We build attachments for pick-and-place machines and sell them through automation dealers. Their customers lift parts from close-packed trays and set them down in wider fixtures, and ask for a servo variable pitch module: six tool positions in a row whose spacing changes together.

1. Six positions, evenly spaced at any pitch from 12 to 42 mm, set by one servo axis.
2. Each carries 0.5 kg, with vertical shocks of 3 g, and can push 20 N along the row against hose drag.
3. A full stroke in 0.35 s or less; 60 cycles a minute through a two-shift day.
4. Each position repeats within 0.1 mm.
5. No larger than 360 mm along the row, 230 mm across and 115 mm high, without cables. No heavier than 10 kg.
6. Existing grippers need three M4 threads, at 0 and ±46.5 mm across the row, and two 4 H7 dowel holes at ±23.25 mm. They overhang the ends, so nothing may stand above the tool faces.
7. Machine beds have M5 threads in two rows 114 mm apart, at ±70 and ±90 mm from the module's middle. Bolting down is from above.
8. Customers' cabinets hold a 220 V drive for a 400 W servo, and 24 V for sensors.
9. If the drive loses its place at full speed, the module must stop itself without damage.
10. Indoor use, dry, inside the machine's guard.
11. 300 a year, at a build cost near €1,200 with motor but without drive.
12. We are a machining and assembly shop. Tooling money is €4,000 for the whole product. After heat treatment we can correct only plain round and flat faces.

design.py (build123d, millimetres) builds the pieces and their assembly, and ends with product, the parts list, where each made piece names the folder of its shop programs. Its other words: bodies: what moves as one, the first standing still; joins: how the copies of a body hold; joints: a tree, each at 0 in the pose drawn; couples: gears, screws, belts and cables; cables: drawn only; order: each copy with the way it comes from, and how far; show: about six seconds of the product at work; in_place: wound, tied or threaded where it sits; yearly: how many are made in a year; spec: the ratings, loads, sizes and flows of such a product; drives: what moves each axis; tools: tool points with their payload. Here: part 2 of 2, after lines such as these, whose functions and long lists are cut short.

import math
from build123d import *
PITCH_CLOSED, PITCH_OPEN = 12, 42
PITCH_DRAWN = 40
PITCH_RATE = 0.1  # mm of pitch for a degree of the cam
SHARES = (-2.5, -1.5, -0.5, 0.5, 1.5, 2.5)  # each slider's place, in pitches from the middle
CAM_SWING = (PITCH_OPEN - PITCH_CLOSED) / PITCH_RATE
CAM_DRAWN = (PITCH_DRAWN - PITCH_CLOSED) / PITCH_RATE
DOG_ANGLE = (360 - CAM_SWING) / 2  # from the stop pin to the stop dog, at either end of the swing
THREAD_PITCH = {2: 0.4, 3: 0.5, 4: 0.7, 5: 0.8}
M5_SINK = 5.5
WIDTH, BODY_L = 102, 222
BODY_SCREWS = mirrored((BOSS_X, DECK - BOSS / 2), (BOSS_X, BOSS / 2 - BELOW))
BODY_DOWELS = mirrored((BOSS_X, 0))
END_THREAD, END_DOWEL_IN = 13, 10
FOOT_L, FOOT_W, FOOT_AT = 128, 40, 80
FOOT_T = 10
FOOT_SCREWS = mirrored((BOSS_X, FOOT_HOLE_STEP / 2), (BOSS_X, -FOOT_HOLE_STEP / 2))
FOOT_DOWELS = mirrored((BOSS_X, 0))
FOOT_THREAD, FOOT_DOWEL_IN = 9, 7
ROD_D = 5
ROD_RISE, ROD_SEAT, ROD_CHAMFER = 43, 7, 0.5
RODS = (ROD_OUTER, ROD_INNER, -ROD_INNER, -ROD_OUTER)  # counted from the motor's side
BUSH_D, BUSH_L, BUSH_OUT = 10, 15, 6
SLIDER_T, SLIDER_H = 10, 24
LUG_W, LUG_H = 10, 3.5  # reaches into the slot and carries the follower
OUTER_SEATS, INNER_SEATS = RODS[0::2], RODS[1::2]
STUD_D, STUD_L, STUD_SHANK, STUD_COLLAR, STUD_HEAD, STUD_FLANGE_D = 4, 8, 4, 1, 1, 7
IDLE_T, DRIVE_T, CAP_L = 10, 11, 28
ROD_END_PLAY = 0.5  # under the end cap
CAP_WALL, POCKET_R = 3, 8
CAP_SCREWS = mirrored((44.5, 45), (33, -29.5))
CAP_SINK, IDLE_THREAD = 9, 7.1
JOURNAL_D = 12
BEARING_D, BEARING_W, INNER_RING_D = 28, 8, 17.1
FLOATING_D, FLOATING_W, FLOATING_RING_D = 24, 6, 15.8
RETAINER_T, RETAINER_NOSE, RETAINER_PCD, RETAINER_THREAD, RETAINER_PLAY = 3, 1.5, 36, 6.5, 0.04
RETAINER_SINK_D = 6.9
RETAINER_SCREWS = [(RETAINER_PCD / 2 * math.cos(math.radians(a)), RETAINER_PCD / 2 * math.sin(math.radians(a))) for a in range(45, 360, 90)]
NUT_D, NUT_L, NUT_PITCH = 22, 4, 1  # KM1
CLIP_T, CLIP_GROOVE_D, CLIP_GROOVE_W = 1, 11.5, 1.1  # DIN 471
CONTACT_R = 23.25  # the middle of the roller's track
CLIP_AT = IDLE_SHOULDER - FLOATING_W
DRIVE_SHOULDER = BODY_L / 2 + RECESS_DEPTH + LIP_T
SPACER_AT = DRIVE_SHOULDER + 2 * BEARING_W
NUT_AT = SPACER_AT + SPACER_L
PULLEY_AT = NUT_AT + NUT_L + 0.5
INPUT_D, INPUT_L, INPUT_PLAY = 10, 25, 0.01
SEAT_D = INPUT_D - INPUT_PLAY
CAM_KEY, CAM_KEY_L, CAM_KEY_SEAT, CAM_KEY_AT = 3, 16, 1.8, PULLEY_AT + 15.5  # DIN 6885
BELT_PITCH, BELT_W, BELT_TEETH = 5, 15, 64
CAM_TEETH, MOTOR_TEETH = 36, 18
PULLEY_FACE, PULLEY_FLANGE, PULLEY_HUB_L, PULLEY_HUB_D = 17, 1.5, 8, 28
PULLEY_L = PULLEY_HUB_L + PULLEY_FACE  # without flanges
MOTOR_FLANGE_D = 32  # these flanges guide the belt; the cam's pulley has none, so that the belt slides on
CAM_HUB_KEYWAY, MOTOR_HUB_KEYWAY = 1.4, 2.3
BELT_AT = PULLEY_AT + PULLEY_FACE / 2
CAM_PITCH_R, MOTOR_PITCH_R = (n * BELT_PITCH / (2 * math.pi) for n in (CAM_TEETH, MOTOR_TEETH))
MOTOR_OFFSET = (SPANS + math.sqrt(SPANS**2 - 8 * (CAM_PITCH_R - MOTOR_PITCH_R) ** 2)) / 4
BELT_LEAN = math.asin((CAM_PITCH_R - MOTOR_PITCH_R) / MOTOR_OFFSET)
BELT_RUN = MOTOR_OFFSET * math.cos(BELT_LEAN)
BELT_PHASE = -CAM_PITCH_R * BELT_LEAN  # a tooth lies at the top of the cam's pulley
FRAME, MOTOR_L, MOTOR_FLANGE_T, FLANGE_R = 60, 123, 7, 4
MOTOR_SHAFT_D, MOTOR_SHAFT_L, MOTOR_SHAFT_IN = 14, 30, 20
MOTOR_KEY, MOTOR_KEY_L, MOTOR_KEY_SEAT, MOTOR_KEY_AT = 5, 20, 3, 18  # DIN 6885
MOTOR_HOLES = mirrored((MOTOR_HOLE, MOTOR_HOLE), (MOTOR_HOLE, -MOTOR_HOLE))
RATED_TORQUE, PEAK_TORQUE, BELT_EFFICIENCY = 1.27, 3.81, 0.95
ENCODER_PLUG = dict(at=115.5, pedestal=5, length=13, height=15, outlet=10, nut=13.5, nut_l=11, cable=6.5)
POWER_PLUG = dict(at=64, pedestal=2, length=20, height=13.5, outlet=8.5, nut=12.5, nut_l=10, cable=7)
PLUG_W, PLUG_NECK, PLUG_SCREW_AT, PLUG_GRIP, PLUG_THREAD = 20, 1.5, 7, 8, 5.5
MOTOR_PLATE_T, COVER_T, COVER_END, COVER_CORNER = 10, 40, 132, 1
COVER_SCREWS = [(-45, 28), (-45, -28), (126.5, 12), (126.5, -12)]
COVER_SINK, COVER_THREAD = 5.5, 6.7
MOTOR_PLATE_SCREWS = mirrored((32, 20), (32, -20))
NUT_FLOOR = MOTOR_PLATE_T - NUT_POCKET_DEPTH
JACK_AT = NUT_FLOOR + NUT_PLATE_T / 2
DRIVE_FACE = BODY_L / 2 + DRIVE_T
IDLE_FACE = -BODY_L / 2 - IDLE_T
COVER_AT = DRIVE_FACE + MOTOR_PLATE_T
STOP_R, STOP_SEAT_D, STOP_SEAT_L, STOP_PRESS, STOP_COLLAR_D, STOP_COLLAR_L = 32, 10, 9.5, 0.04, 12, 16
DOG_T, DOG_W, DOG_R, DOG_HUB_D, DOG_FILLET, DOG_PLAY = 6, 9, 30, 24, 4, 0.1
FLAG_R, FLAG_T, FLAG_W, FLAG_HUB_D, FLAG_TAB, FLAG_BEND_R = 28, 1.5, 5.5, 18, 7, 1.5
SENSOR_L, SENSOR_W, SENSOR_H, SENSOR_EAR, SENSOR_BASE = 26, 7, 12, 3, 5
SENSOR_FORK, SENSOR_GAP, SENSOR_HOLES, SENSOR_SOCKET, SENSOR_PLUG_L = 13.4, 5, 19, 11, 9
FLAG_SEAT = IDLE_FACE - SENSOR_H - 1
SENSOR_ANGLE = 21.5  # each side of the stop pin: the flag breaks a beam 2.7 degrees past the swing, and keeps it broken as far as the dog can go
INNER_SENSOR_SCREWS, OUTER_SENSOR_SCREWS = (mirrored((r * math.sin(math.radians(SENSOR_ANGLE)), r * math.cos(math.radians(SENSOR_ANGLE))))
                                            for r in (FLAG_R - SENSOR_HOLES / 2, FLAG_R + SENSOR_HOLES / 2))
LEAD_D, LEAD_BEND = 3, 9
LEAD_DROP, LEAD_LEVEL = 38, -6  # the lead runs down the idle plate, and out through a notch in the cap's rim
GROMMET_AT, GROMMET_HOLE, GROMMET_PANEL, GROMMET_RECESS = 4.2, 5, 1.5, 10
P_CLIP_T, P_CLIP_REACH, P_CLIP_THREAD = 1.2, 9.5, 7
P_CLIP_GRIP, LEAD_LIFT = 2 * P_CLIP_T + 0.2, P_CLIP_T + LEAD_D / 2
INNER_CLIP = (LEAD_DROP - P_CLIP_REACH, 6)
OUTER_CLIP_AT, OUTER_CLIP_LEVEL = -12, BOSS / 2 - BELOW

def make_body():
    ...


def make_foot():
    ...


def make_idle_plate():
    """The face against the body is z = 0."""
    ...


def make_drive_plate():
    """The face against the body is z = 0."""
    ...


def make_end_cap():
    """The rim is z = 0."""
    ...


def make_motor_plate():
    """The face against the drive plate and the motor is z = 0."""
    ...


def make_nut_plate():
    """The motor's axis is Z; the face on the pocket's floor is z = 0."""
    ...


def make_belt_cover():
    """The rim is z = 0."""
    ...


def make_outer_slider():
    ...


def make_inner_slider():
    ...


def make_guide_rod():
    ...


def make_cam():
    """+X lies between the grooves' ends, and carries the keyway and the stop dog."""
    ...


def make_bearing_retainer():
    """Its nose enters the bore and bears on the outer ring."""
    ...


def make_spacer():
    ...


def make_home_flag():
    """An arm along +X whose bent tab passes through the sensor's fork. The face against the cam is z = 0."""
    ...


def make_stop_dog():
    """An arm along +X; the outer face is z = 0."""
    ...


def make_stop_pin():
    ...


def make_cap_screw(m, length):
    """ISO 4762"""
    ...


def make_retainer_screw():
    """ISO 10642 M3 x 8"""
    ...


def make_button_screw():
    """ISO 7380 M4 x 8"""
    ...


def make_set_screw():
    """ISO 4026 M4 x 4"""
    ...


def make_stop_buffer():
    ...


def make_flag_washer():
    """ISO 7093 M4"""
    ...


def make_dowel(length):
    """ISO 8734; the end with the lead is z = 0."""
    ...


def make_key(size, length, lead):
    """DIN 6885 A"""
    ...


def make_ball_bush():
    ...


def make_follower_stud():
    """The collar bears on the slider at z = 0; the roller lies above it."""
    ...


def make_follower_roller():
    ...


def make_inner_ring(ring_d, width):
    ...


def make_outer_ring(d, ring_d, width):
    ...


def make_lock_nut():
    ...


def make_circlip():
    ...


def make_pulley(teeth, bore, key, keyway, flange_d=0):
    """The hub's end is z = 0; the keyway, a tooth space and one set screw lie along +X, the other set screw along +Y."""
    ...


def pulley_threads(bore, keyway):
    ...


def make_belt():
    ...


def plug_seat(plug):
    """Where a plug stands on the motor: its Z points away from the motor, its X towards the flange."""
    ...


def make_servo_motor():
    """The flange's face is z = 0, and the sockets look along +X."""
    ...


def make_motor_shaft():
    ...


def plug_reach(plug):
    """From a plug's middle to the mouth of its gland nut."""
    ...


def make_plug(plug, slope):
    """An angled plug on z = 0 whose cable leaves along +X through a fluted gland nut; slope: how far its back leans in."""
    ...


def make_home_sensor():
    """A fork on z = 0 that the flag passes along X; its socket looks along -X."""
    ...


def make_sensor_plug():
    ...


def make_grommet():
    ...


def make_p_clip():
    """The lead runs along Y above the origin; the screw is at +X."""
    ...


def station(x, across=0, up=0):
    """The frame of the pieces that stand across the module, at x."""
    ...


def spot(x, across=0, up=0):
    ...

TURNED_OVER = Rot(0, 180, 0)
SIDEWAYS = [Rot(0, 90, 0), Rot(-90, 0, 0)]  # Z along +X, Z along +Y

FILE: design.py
CAM = station(0) * Rot(0, 0, 90 + DOG_ANGLE + CAM_DRAWN)
CAM_PULLEY = CAM * Pos(0, 0, PULLEY_AT + PULLEY_L) * Rot(180, 0, 0)
MOTOR = station(DRIVE_FACE, MOTOR_OFFSET)
ROTOR = MOTOR * Rot(0, 0, 90 - math.degrees(BELT_LEAN + (BELT_PHASE - BELT_RUN) % BELT_PITCH / MOTOR_PITCH_R))
MOTOR_PULLEY = ROTOR * Pos(0, 0, PULLEY_AT - PULLEY_FLANGE - PULLEY_HUB_L - DRIVE_FACE)
COLLARS_RIGHT = (True, False, False, True, True, False)
SLIDERS = [station(share * PITCH_DRAWN, 0, ROD_RISE) * (Pos() if right else TURNED_OVER) for share, right in zip(SHARES, COLLARS_RIGHT)]
SLIDER_SEATS = [INNER_SEATS if abs(share) < 1 else OUTER_SEATS for share in SHARES]
FOLLOWERS = [place * Pos(0, -SLIDER_H / 2 - LUG_H) * Rot(90, 0, 0) for place in SLIDERS]
FEET = [Pos(side * FOOT_AT, 0, 0) * Rot(0, 0, 90) for side in (-1, 1)]
PLUGS = [MOTOR * plug_seat(plug).location for plug in (ENCODER_PLUG, POWER_PLUG)]
STOP = station(IDLE_FACE, 0, STOP_R) * TURNED_OVER
SENSORS = [station(IDLE_FACE) * Rot(0, 0, side * SENSOR_ANGLE) * Pos(0, FLAG_R) * TURNED_OVER * Rot(0, 0, turn) for side, turn in ((1, 180), (-1, 0))]  # closed end, open end
P_CLIPS = [station(IDLE_FACE, LEAD_DROP, INNER_CLIP[1]) * TURNED_OVER,
           Plane(spot(OUTER_CLIP_AT, WIDTH / 2, OUTER_CLIP_LEVEL + P_CLIP_REACH), x_dir=(0, 0, -1), z_dir=(0, 1, 0)).location]

if __name__ == "__main__":
    outer_slider, inner_slider, foot, rod, bush = make_outer_slider(), make_inner_slider(), make_foot(), make_guide_rod(), make_ball_bush()
    stud, roller, sensor, sensor_plug, p_clip = make_follower_stud(), make_follower_roller(), make_home_sensor(), make_sensor_plug(), make_p_clip()
    inner_ring, outer_ring = make_inner_ring(INNER_RING_D, BEARING_W), make_outer_ring(BEARING_D, INNER_RING_D, BEARING_W)
    m2x12, m3x8, m3x20, m4x25, m4x40, m5x12, m5x16 = (make_cap_screw(*size) for size in ((2, 12), (3, 8), (3, 20), (4, 25), (4, 40), (5, 12), (5, 16)))
    set_screw, button_screw, retainer_screw = make_set_screw(), make_button_screw(), make_retainer_screw()
    foot_dowel, idle_dowel, drive_dowel = make_dowel(12), make_dowel(16), make_dowel(30)
    pair = [DRIVE_SHOULDER, DRIVE_SHOULDER + BEARING_W]
    hub_screws = [(CAM_PULLEY, (SEAT_D / 2 - CAM_KEY_SEAT + CAM_KEY, SEAT_D / 2)), (MOTOR_PULLEY, (MOTOR_SHAFT_D / 2 - MOTOR_KEY_SEAT + MOTOR_KEY, MOTOR_SHAFT_D / 2))]
    assembly = Compound(children=[
        station(0) * make_body(),  # Body-1
        *[place * foot for place in FEET],  # Foot
        *[place * Pos(x, y, FOOT_T + FOOT_DOWEL_IN) * TURNED_OVER * foot_dowel for place in FEET for x, y in FOOT_DOWELS],  # Foot dowel
        *[place * Pos(x, y, M5_SINK) * TURNED_OVER * m5x12 for place in FEET for x, y in FOOT_SCREWS],  # Foot screw
        station(-BODY_L / 2) * make_idle_plate(),  # Idle plate-1
        station(BODY_L / 2) * make_drive_plate(),  # Drive plate-1
        *[station(END_DOWEL_IN - BODY_L / 2, *at) * TURNED_OVER * idle_dowel for at in BODY_DOWELS],  # Idle dowel
        *[station(BODY_L / 2 - END_DOWEL_IN, *at) * drive_dowel for at in BODY_DOWELS],  # Drive dowel
        *[station(IDLE_FACE + M5_SINK, *at) * TURNED_OVER * m5x16 for at in BODY_SCREWS],  # Idle plate screw
        *[station(DRIVE_FACE - M5_SINK, *at) * m5x16 for at in BODY_SCREWS],  # Drive plate screw
        CAM * make_cam(),  # Cam-1
        *[station(x) * inner_ring for x in pair],  # Locating bearing inner ring
        *[station(x) * outer_ring for x in pair],  # Locating bearing outer ring
        station(SPACER_AT + RETAINER_NOSE) * make_bearing_retainer(),  # Bearing retainer-1
        *[station(SPACER_AT + RETAINER_NOSE + RETAINER_T - (RETAINER_SINK_D - 6.72) / 2, *at) * retainer_screw for at in RETAINER_SCREWS],  # Retainer screw
        station(SPACER_AT) * make_spacer(),  # Spacer-1
        CAM * Pos(0, 0, NUT_AT) * make_lock_nut(),  # Lock nut-1
        station(CLIP_AT) * make_inner_ring(FLOATING_RING_D, FLOATING_W),  # Floating bearing inner ring-1
        station(CLIP_AT) * make_outer_ring(FLOATING_D, FLOATING_RING_D, FLOATING_W),  # Floating bearing outer ring-1
        CAM * Pos(0, 0, CLIP_AT - CLIP_T) * make_circlip(),  # Circlip-1
        *[SLIDERS[k] * outer_slider for k in (0, 1, 4, 5)],  # Outer slider
        *[SLIDERS[k] * inner_slider for k in (2, 3)],  # Inner slider
        *[place * Pos(x, 0, SLIDER_T / 2 + BUSH_OUT - BUSH_L) * bush for place, seats in zip(SLIDERS, SLIDER_SEATS) for x in seats],  # Ball bush
        *[place * stud for place in FOLLOWERS],  # Follower stud
        *[place * Pos(0, 0, STUD_COLLAR) * roller for place in FOLLOWERS],  # Follower roller
        *[station(IDLE_FACE + ROD_END_PLAY, x, ROD_RISE) * rod for x in RODS],  # Guide rod
        *[Pos(spot(IDLE_FACE + IDLE_T / 2, x, ROD_RISE + ROD_D / 2 + 4)) * set_screw for x in RODS],  # Rod set screw
        station(DRIVE_FACE) * make_motor_plate(),  # Motor plate-1
        *[station(COVER_AT - M5_SINK, *at) * m5x12 for at in MOTOR_PLATE_SCREWS],  # Motor plate screw
        CAM * Pos(SEAT_D / 2 - CAM_KEY_SEAT, 0, CAM_KEY_AT) * SIDEWAYS[0] * make_key(CAM_KEY, CAM_KEY_L, 0.2),  # Cam key-1
        CAM_PULLEY * make_pulley(CAM_TEETH, INPUT_D, CAM_KEY, CAM_HUB_KEYWAY),  # Cam pulley-1
        MOTOR * make_servo_motor(),  # Servo motor-1
        ROTOR * make_motor_shaft(),  # Motor shaft-1
        ROTOR * Pos(MOTOR_SHAFT_D / 2 - MOTOR_KEY_SEAT, 0, MOTOR_KEY_AT) * SIDEWAYS[0] * make_key(MOTOR_KEY, MOTOR_KEY_L, 0.3),  # Motor key-1
        MOTOR_PULLEY * make_pulley(MOTOR_TEETH, MOTOR_SHAFT_D, MOTOR_KEY, MOTOR_HUB_KEYWAY, MOTOR_FLANGE_D),  # Motor pulley-1
        *[hub * Pos(0, 0, PULLEY_HUB_L / 2) * way * Pos(0, 0, tip + 4) * set_screw for hub, tips in hub_screws for way, tip in zip(SIDEWAYS, tips)],  # Pulley set screw
        *[MOTOR * Pos(x, y, -MOTOR_FLANGE_T) * TURNED_OVER * m5x16 for x, y in MOTOR_HOLES],  # Motor screw
        MOTOR * Pos(0, 0, NUT_FLOOR) * make_nut_plate(),  # Nut plate-1
        station(DRIVE_FACE + JACK_AT, COVER_END) * SIDEWAYS[0] * m3x20,  # Jack screw-1
        station(BELT_AT) * make_belt(),  # Belt-1
        station(COVER_AT) * make_belt_cover(),  # Belt cover-1
        *[station(COVER_AT + COVER_T - COVER_SINK, *at) * m4x40 for at in COVER_SCREWS],  # Cover screw
        PLUGS[0] * make_plug(ENCODER_PLUG, 1),  # Encoder plug-1
        PLUGS[1] * make_plug(POWER_PLUG, 4),  # Power plug-1
        *[place * Pos(0, side * PLUG_SCREW_AT, PLUG_GRIP) * m2x12 for place in PLUGS for side in (1, -1)],  # Plug screw
        CAM * Pos(0, 0, FLAG_SEAT) * make_home_flag(),  # Home flag-1
        CAM * Pos(0, 0, FLAG_SEAT - FLAG_T - DOG_T) * make_stop_dog(),  # Stop dog-1
        station(FLAG_SEAT - FLAG_T - DOG_T) * TURNED_OVER * make_flag_washer(),  # Flag washer-1
        station(FLAG_SEAT - FLAG_T - DOG_T - 1) * TURNED_OVER * button_screw,  # Flag screw-1
        STOP * make_stop_pin(),  # Stop pin-1
        STOP * Pos(0, 0, STOP_COLLAR_L) * make_stop_buffer(),  # Stop buffer-1
        SENSORS[0] * sensor,  # Home sensor-1
        SENSORS[1] * sensor,  # Limit sensor-1
        *[place * Pos(-SENSOR_SOCKET, 0, LEAD_LIFT) * sensor_plug for place in SENSORS],  # Sensor plug
        *[station(IDLE_FACE - SENSOR_EAR, *at) * TURNED_OVER * m3x8 for at in INNER_SENSOR_SCREWS + OUTER_SENSOR_SCREWS],  # Sensor screw
        *[place * p_clip for place in P_CLIPS],  # Lead clip
        *[place * Pos(P_CLIP_REACH, 0, P_CLIP_GRIP) * button_screw for place in P_CLIPS],  # Clip screw
        Pos(spot(IDLE_FACE - GROMMET_AT, WIDTH / 2 - CAP_WALL + GROMMET_PANEL, LEAD_LEVEL)) * SIDEWAYS[1] * make_grommet(),  # Grommet-1
        station(IDLE_FACE) * make_end_cap(),  # End cap-1
        *[station(IDLE_FACE - CAP_L + CAP_SINK, *at) * TURNED_OVER * m4x25 for at in CAP_SCREWS],  # Cap screw
    ])


def copies(name, *numbers):
    return [f"{name}-{n}" for n in numbers]


def made(folder, material="aluminium 6061-T6", finish="anodised aluminium", **more):
    return {"folder": folder, "material": material, "finish": finish, **more}


def bought(name, material, finish, grams, **more):
    return {"bought": name, "material": material, "finish": finish, "grams": grams, **more}


def put(names, way, travel):
    return {"put": names if isinstance(names, list) else [names], "from": [round(v, 4) for v in way], "travel": travel}


def way_of(place):
    return list(Plane(place).z_dir)


RIGHT, LEFT, BACK, ABOVE, UNDER = [1, 0, 0], [-1, 0, 0], [0, 1, 0], [0, 0, 1], [0, 0, -1]
FOUR = (1, 2, 3, 4)
SLIDER_COPIES = copies("Outer slider", 1, 2) + copies("Inner slider", 1, 2) + copies("Outer slider", 3, 4)
SERVO = "AC servo motor, 60 mm flange, 400 W, 220 V, 2.7 A, 1.27 N m, 3000 rpm, with 17-bit encoder"
FOLLOWER = "miniature cam follower CFS4, needle roller 8 x 5, stud 4 h6 and M4 x 8, 919 N static"
FORK_SENSOR = "slotted photo sensor, 5 mm gap, L shape, 24 V 15 mA, NPN output"
PAIRED = "angular contact ball bearing 7001, 12 x 28 x 8, sealed, for pairing back to back"
BELT_RATIO = CAM_TEETH / MOTOR_TEETH
SLEEVE_D, SLEEVE_MOUTH = 14, (66, 171, 9)
LEAD_X, NOTCH_X = IDLE_FACE - LEAD_LIFT, IDLE_FACE - GROMMET_AT


def outlet(plug):
    return spot(DRIVE_FACE - plug["at"] + plug_reach(plug), MOTOR_OFFSET + FRAME / 2 + plug["pedestal"] + plug["outlet"])


def plug_back(sensor):
    """Where the lead leaves this sensor's plug, and which way."""
    return (sensor * Pos(-SENSOR_SOCKET - SENSOR_PLUG_L, 0, LEAD_LIFT)).position, -Plane(sensor).x_dir


def cable(d, finish, *points):
    return {"d": d, "finish": finish, "through": [["frame", list(at), list(way)] for at, way in points]}


product = {
    "name": "Six-slider servo variable pitch module",
    "yearly": 300,
    "pieces": {
        "Body": made("body", "aluminium 6063-T6"),
        "Foot": made("foot"),
        "Idle plate": made("idle_plate"),
        "Drive plate": made("drive_plate"),
        "Motor plate": made("motor_plate"),
        "Belt cover": made("belt_cover"),
        "End cap": made("end_cap"),
        "Outer slider": made("outer_slider"),
        "Inner slider": made("inner_slider"),
        "Guide rod": made("guide_rod", "hardened shaft steel", "polished steel"),
        "Cam": made("cam", "wear steel 450 HB", "ground steel"),  # pre-hardened bar of 45 HRC, such as Toolox 44: the shop can't finish grooves after a quench
        "Bearing retainer": made("bearing_retainer", "steel C45", "blackened steel"),
        "Spacer": made("spacer", "steel C45", "blackened steel"),
        "Home flag": made("home_flag", "stainless steel 304", "stainless steel"),
        "Nut plate": made("nut_plate", "structural steel S355", "blackened steel"),
        "Stop dog": made("stop_dog", "structural steel S355", "blackened steel"),
        "Stop pin": made("stop_pin", "steel C45", "blackened steel"),
        "Stop buffer": bought("polyurethane buffer sleeve 20 x 8 x 8, 95 Shore A", "polyurethane rubber", "black rubber", 2.5),
        "Servo motor": bought(SERVO, "aluminium", "#1b1b1e paint", 1640, threads=[
            {"male": False, "d": 2, "pitch": 0.4, "from": [FRAME / 2 + plug["pedestal"], y, -plug["at"]], "to": [FRAME / 2 + plug["pedestal"] - PLUG_THREAD, y, -plug["at"]]}
            for plug in (ENCODER_PLUG, POWER_PLUG) for y in (PLUG_SCREW_AT, -PLUG_SCREW_AT)]),
        "Motor shaft": bought(SERVO, "steel", "ground steel", 60),
        "Encoder plug": bought("angled encoder plug for the servo motor, 7 pins, keyed, with cable gland", "PA6-GF30", "black plastic", 10),
        "Power plug": bought("angled power plug for the servo motor, U V W PE, 250 V 10 A, keyed, with cable gland", "PA6-GF30", "black plastic", 12),
        "Cam pulley": bought("timing pulley HTD 5M, 36 teeth, 15 mm belt, no flanges, bored 10 with keyway to order", "aluminium 6061", "aluminium", 118, threads=pulley_threads(INPUT_D, CAM_HUB_KEYWAY)),
        "Motor pulley": bought("timing pulley HTD 5M, 18 teeth, 15 mm belt, flanged, bored 14 with keyway to order", "aluminium 6061", "aluminium", 30, threads=pulley_threads(MOTOR_SHAFT_D, MOTOR_HUB_KEYWAY)),
        "Belt": bought("timing belt HTD 5M, 15 wide, endless, 320 long, 64 teeth", "rubber", "black rubber", 16, flexible=True),
        "Cam key": bought("parallel key DIN6885 A 3 x 3 x 16, steel C45", "steel C45", "bright steel", 1.1),
        "Motor key": bought("parallel key DIN6885 A 5 x 5 x 20, steel C45", "steel C45", "bright steel", 3.7),
        "Ball bush": bought("linear ball bush 5 x 10 x 15, standard, 167 N", "bearing steel", "ground steel", 4),
        "Follower stud": bought(FOLLOWER, "bearing steel", "ground steel", 2, threads=[{"male": True, "d": STUD_D, "pitch": THREAD_PITCH[STUD_D], "from": [0, 0, -STUD_SHANK], "to": [0, 0, -STUD_L]}]),
        "Follower roller": bought(FOLLOWER, "bearing steel", "ground steel", 1.2),
        "Locating bearing inner ring": bought(PAIRED, "bearing steel", "ground steel", 7),
        "Locating bearing outer ring": bought(PAIRED, "bearing steel", "ground steel", 15),
        "Floating bearing inner ring": {"bought": "BEARING 6901"},
        "Floating bearing outer ring": {"bought": "BEARING 6901"},
        "Lock nut": bought("slotted bearing lock nut KM1, M12 x 1", "steel", "blackened steel", 7, threads=[{"male": False, "d": JOURNAL_D, "pitch": NUT_PITCH, "from": [0, 0, 0], "to": [0, 0, NUT_L]}]),
        "Circlip": bought("shaft circlip DIN 471 12 x 1, groove 11.5 x 1.1", "spring steel", "blackened spring steel", 0.5, flexible=True),
        "Home sensor": bought(FORK_SENSOR, "PBT", "black plastic", 3),
        "Limit sensor": bought(FORK_SENSOR, "PBT", "black plastic", 3),
        "Sensor plug": bought("keyed sensor plug, 4 pins, with lead", "PA6", "black plastic", 1),
        "Lead clip": bought("nylon P-clip 3 mm, 10 wide, M4, black", "pa6", "black plastic", 0.5, flexible=True),
        "Grommet": bought("rubber grommet for a 5 mm hole, 5 x 3, 1.5 mm panel", "rubber", "black rubber", 0.2, flexible=True),
        "Foot dowel": bought("hardened dowel pin 4 m6 x 12, steel, ISO 8734", "hardened steel, 60 HRC", "ground steel", 1.2),
        "Idle dowel": bought("hardened dowel pin 4 m6 x 16, steel, ISO 8734", "hardened steel, 60 HRC", "ground steel", 1.6),
        "Drive dowel": bought("hardened dowel pin 4 m6 x 30, steel, ISO 8734", "hardened steel, 60 HRC", "ground steel", 3),
        "Flag washer": bought("large or penny washer ISO7093 M4, 12 x 1, zinc steel", "steel", "zinc steel", 0.8),
        "Foot screw": {"bought": "ISO4762 M5x12"},
        "Idle plate screw": {"bought": "ISO4762 M5x16"},
        "Drive plate screw": {"bought": "ISO4762 M5x16"},
        "Motor plate screw": {"bought": "ISO4762 M5x12"},
        "Motor screw": {"bought": "ISO4762 M5x16", "finish": "stainless steel"},
        "Jack screw": {"bought": "ISO4762 M3x20"},
        "Retainer screw": {"bought": "ISO10642 M3x8"},
        "Rod set screw": {"bought": "ISO4026 M4x4", "finish": "blackened steel"},
        "Pulley set screw": {"bought": "ISO4026 M4x4", "finish": "blackened steel"},
        "Cover screw": {"bought": "ISO4762 M4x40"},
        "Cap screw": {"bought": "ISO4762 M4x25"},
        "Flag screw": {"bought": "ISO7380 M4x8"},
        "Sensor screw": {"bought": "ISO4762 M3x8"},
        "Plug screw": {"bought": "ISO4762 M2x12", "finish": "blackened steel"},
        "Clip screw": {"bought": "ISO7380 M4x8"},
    },
    "bodies": {
        "frame": ["Body-1"],
        "cam": ["Cam-1", *copies("Locating bearing inner ring", 1, 2), "Floating bearing inner ring-1", "Circlip-1", "Spacer-1", "Lock nut-1", "Cam key-1", "Cam pulley-1",
                *copies("Pulley set screw", 1, 2), "Home flag-1", "Stop dog-1", "Flag washer-1", "Flag screw-1"],
        "rotor": ["Motor shaft-1", "Motor key-1", "Motor pulley-1", *copies("Pulley set screw", 3, 4)],
        **{f"slider {n}": [bar, *copies("Ball bush", 2 * n - 1, 2 * n), f"Follower stud-{n}"] for n, bar in enumerate(SLIDER_COPIES, 1)},
        **{f"roller {n}": [f"Follower roller-{n}"] for n, _ in enumerate(SHARES, 1)},
    },
    # The lock nut, the follower studs, all set screws, and the screws of flag, retainer, motor and jack go in with medium thread locker.
    "joins": [
        *[[pin, "Body-1", "press"] for pin in copies("Foot dowel", *FOUR) + copies("Idle dowel", 1, 2) + copies("Drive dowel", 1, 2)],
        *[[ring, "Cam-1", "press"] for ring in copies("Locating bearing inner ring", 1, 2) + ["Floating bearing inner ring-1"]],
        *[[bush, bar, "glue"] for n, bar in enumerate(SLIDER_COPIES, 1) for bush in copies("Ball bush", 2 * n - 1, 2 * n)],  # retaining compound
        ["Stop pin-1", "Idle plate-1", "press"],
        ["Stop buffer-1", "Stop pin-1", "press"],  # stretched on
        *[[plug, sensor, "press"] for plug, sensor in zip(copies("Sensor plug", 1, 2), ("Home sensor-1", "Limit sensor-1"))],  # plugs that their contacts hold
    ],
    "joints": [
        {"name": "cam", "type": "hinge", "on": "frame", "moves": "cam", "at": spot(0), "axis": RIGHT, "range": [-CAM_DRAWN, CAM_SWING - CAM_DRAWN]},
        {"name": "rotor", "type": "hinge", "on": "frame", "moves": "rotor", "at": spot(DRIVE_FACE, MOTOR_OFFSET), "axis": RIGHT},
        *[{"name": f"slider {n}", "type": "slide", "on": "frame", "moves": f"slider {n}", "at": spot(share * PITCH_DRAWN, 0, ROD_RISE), "axis": RIGHT,
           "range": sorted(share * (pitch - PITCH_DRAWN) for pitch in (PITCH_CLOSED, PITCH_OPEN))} for n, share in enumerate(SHARES, 1)],
        *[{"name": f"roller {n}", "type": "hinge", "on": f"slider {n}", "moves": f"roller {n}", "at": spot(share * PITCH_DRAWN, 0, CONTACT_R), "axis": ABOVE} for n, share in enumerate(SHARES, 1)],
    ],
    "couples": [
        {"follows": "rotor", "drive": "cam", "ratio": BELT_RATIO, "between": ["Motor pulley-1", "Cam pulley-1"], "belt": "Belt-1"},
        *[{"follows": f"slider {n}", "drive": "cam", "ratio": share * PITCH_RATE, "between": [f"Follower roller-{n}", "Cam-1"], "left": share > 0} for n, share in enumerate(SHARES, 1)],
    ],
    # The range is the drive's software limit. 2.7 degrees past it a sensor inhibits the drive; at 4 the dog meets the buffer, which stops it
    # from full speed while the rollers run into the dwells; the pin's collar backs it up at 13.4, and the grooves end at 15.
    # The drive limits the cam's torque to 2 N m (700 N on a middle follower), and trips at 0.2 N m over the torque that it has learnt for the stroke (70 N on a blocked slider).
    "drives": [{"joint": "cam", "by": ["Servo motor-1", "Motor shaft-1"], "rated": round(RATED_TORQUE * BELT_RATIO * BELT_EFFICIENCY, 1),
                "peak": round(PEAK_TORQUE * BELT_RATIO * BELT_EFFICIENCY, 1), "speed": 2000, "brake": False}],
    "tools": [{"on": bar, "at": spot(share * PITCH_DRAWN, 0, ROD_RISE + SLIDER_H / 2), "payload_kg": 0.5} for bar, share in zip(SLIDER_COPIES, SHARES)],

    # The servo drive, behind a 6 A breaker, and the 24 V supply, fused 0.5 A, stand in the machine's cabinet.
    # The sliders close to 2 mm: they work inside the machine's guard, whose door switch and emergency stop brake the motor and then take its torque off.
    # 220 V three-phase from the drive's U, V, W and PE, 2.7 A and 8.1 A peak: orange cable, 4 x 0.75 mm2, to the motor's power plug; PE earths its case.
    # 5 V 0.2 A and the data pair from the drive's encoder port: black shielded cable to the encoder plug.
    # 24 V 30 mA from the cabinet, with 0 V and two signals: thin four-core lead to the limit sensor (the drive's forward limit input),
    # with a branch to the home sensor (its reverse limit and home input; the encoder's zero then gives the exact place).
    # The three run on to the cabinet in one sleeve; they end at its mouth, and the sleeve is the last cable
    "cables": [
        cable(POWER_PLUG["cable"], "#b0522d rubber", (outlet(POWER_PLUG), RIGHT), ((91, 148, 28), (0, 0.65, -0.75)), ((72, 169, 9), (-1, 0.3, -0.05)), (SLEEVE_MOUTH, (-1, 0.3, 0))),
        cable(ENCODER_PLUG["cable"], "black rubber", (outlet(ENCODER_PLUG), RIGHT), ((54, 143, 43), (1, 0.4, -0.2)), ((72, 159, 26), (0, 0.65, -0.75)), ((58, 174, 11), (-1, 0.2, -0.15))),
        cable(LEAD_D, "black rubber",
              plug_back(SENSORS[1]), (spot(LEAD_X, LEAD_DROP, INNER_CLIP[1] + 3), UNDER), (spot(LEAD_X, LEAD_DROP, LEAD_LEVEL + LEAD_BEND), UNDER),
              (spot(NOTCH_X, LEAD_DROP + LEAD_BEND, LEAD_LEVEL), BACK), (spot(NOTCH_X, WIDTH / 2 - 1, LEAD_LEVEL), BACK), ((-121, 57.5, 30), (0.5, -0.1, -0.85)), ((-108, 54.5, 24), RIGHT),
              ((-94, 58.5, 31), (1, 0.2, -0.05)), ((-63, 61.5, 30), RIGHT),
              (spot(OUTER_CLIP_AT - 6, WIDTH / 2 + LEAD_LIFT, OUTER_CLIP_LEVEL + P_CLIP_REACH), RIGHT), (spot(OUTER_CLIP_AT + 6, WIDTH / 2 + LEAD_LIFT, OUTER_CLIP_LEVEL + P_CLIP_REACH), RIGHT),
              ((20, 61, 10), (1, 0.6, -0.6)), ((60, 100, 2), (0.7, 0.7, 0)), ((79, 146, 2), (-0.3, 1, 0)), ((63, 171, 5), (-1, 0.5, 0.1))),
        cable(2, "black rubber", plug_back(SENSORS[0]), (spot(LEAD_X, -39, 26), ABOVE), (spot(LEAD_X, -22, 45), BACK), (spot(LEAD_X, 22, 45), BACK),
              (spot(LEAD_X, 40, 27), UNDER), (spot(LEAD_X, LEAD_DROP, INNER_CLIP[1] + 6), UNDER)),
        cable(SLEEVE_D, "black fabric", (SLEEVE_MOUTH, (-1, 0.3, 0)), ((44, 175, 8), LEFT), ((-18, 172, 8), LEFT), ((-81, 176, 8), (-1, 0.15, 0)), ((-133, 196, 8), (-1, 0.6, 0))),
    ],
    "order": [
        {"put": ["Body-1"]},
        put(copies("Foot dowel", *FOUR), UNDER, 15),
        put(copies("Idle dowel", 1, 2), LEFT, 20),
        put(copies("Drive dowel", 1, 2), RIGHT, 20),
        put(copies("Foot", 1, 2), UNDER, 15),
        put(copies("Foot screw", *range(1, 9)), UNDER, 25),
        {"group": "cam unit", "steps": [
            {"put": ["Drive plate-1"]},
            *[put([f"Locating bearing inner ring-{n}", f"Locating bearing outer ring-{n}"], RIGHT, 25) for n in (1, 2)],
            put("Bearing retainer-1", RIGHT, 10),
            put(copies("Retainer screw", *FOUR), RIGHT, 15),
            put("Cam-1", LEFT, 65),
            put("Spacer-1", RIGHT, 45),
            put("Lock nut-1", RIGHT, 40),
            put("Cam key-1", way_of(CAM * SIDEWAYS[0]), 10),
        ]},
        put("@cam unit", RIGHT, 275),
        put(copies("Drive plate screw", *FOUR), RIGHT, 30),
        {"group": "idle end", "steps": [{"put": ["Idle plate-1"]}, put("Stop pin-1", LEFT, 15), put("Stop buffer-1", LEFT, 15)]},
        put("@idle end", LEFT, 40),
        put(copies("Idle plate screw", *FOUR), LEFT, 30),
        put(["Floating bearing inner ring-1", "Floating bearing outer ring-1"], LEFT, 35),
        put("Circlip-1", LEFT, 25),
        *[step for n, (bar, right) in enumerate(zip(SLIDER_COPIES, COLLARS_RIGHT), 1) for step in (
            {"group": f"slider {n}", "steps": [
                {"put": [bar]},
                put(copies("Ball bush", 2 * n - 1, 2 * n), RIGHT if right else LEFT, 15),
                put([f"Follower stud-{n}", f"Follower roller-{n}"], UNDER, 12),
            ]},
            put(f"@slider {n}", ABOVE, 45))],
        put(copies("Guide rod", *FOUR), LEFT, 260),
        put(copies("Rod set screw", *FOUR), ABOVE, 12),
        put("Motor plate-1", RIGHT, 50),
        put(copies("Motor plate screw", *FOUR), RIGHT, 25),
        put("Cam pulley-1", RIGHT, 35),
        *[put(f"Pulley set screw-{n}", way_of(CAM_PULLEY * way), 12) for n, way in zip((1, 2), SIDEWAYS)],
        {"group": "motor", "steps": [
            {"put": ["Servo motor-1", "Motor shaft-1"]},
            put("Motor key-1", way_of(ROTOR * SIDEWAYS[0]), 10),
            put("Motor pulley-1", RIGHT, 30),
            *[put(f"Pulley set screw-{n}", way_of(MOTOR_PULLEY * way), 12) for n, way in zip((3, 4), SIDEWAYS)],
        ]},
        put("Nut plate-1", RIGHT, 12),
        put("Jack screw-1", BACK, 30),  # it keeps the nut plate in its pocket
        put("@motor", LEFT, 45),
        put(copies("Motor screw", *FOUR), LEFT, 25),
        {"put": ["Belt-1"], "in_place": "wound"},  # endless: hooked over the motor's pulley and slid onto the cam's; the jack screw draws it taut, and then the motor's screws are tightened
        put("Belt cover-1", RIGHT, 45),
        put(copies("Cover screw", *FOUR), RIGHT, 50),
        put(["Home sensor-1", "Limit sensor-1"], LEFT, 30),
        put(copies("Sensor screw", *FOUR), LEFT, 30),
        *[put(f"Sensor plug-{n}", plug_back(place)[1], 6) for n, place in enumerate(SENSORS, 1)],
        put("Lead clip-1", LEFT, 10),
        put("Clip screw-1", LEFT, 15),
        put("Lead clip-2", BACK, 10),
        put("Clip screw-2", BACK, 15),
        put("Home flag-1", LEFT, 15),
        put("Stop dog-1", LEFT, 15),
        put("Flag washer-1", LEFT, 10),
        put("Flag screw-1", LEFT, 15),
        {"group": "cap", "steps": [{"put": ["End cap-1"]}, put("Grommet-1", RIGHT, 10)]},  # the grommet comes on the lead, and slides into the open notch
        put("@cap", LEFT, 30),
        put(copies("Cap screw", *FOUR), LEFT, 40),
        put(["Encoder plug-1", "Power plug-1"], BACK, 12),
        put(copies("Plug screw", *FOUR), BACK, 25),
    ],
    "show": [
        {"move": {"cam": -CAM_DRAWN}, "seconds": 1.5},
        {"move": {"cam": CAM_SWING - CAM_DRAWN}, "seconds": 1.5},
        {"move": {"cam": CAM_SWING / 2 - CAM_DRAWN}, "seconds": 0.8},
        {"move": {"cam": -CAM_DRAWN}, "seconds": 0.8},
        {"move": {"cam": 0}, "seconds": 1.4},
    ],
    "spec": {
        "grams": 8500,
        "volts": 220,
        "watts": 400,
        "work": [{"drive": "cam", "by": "motor", "out": "slider 6", "travel": SHARES[-1] * (PITCH_OPEN - PITCH_CLOSED), "newtons": 20, "rated": round(1000 * RATED_TORQUE * BELT_RATIO * BELT_EFFICIENCY)}],
        "loads": [{"joint": "cam", "newton_metres": 2}, *[{"on": bar, "newtons": 15, "way": UNDER} for bar in SLIDER_COPIES]],  # 0.5 kg on each slider, at 3 g
    },
}
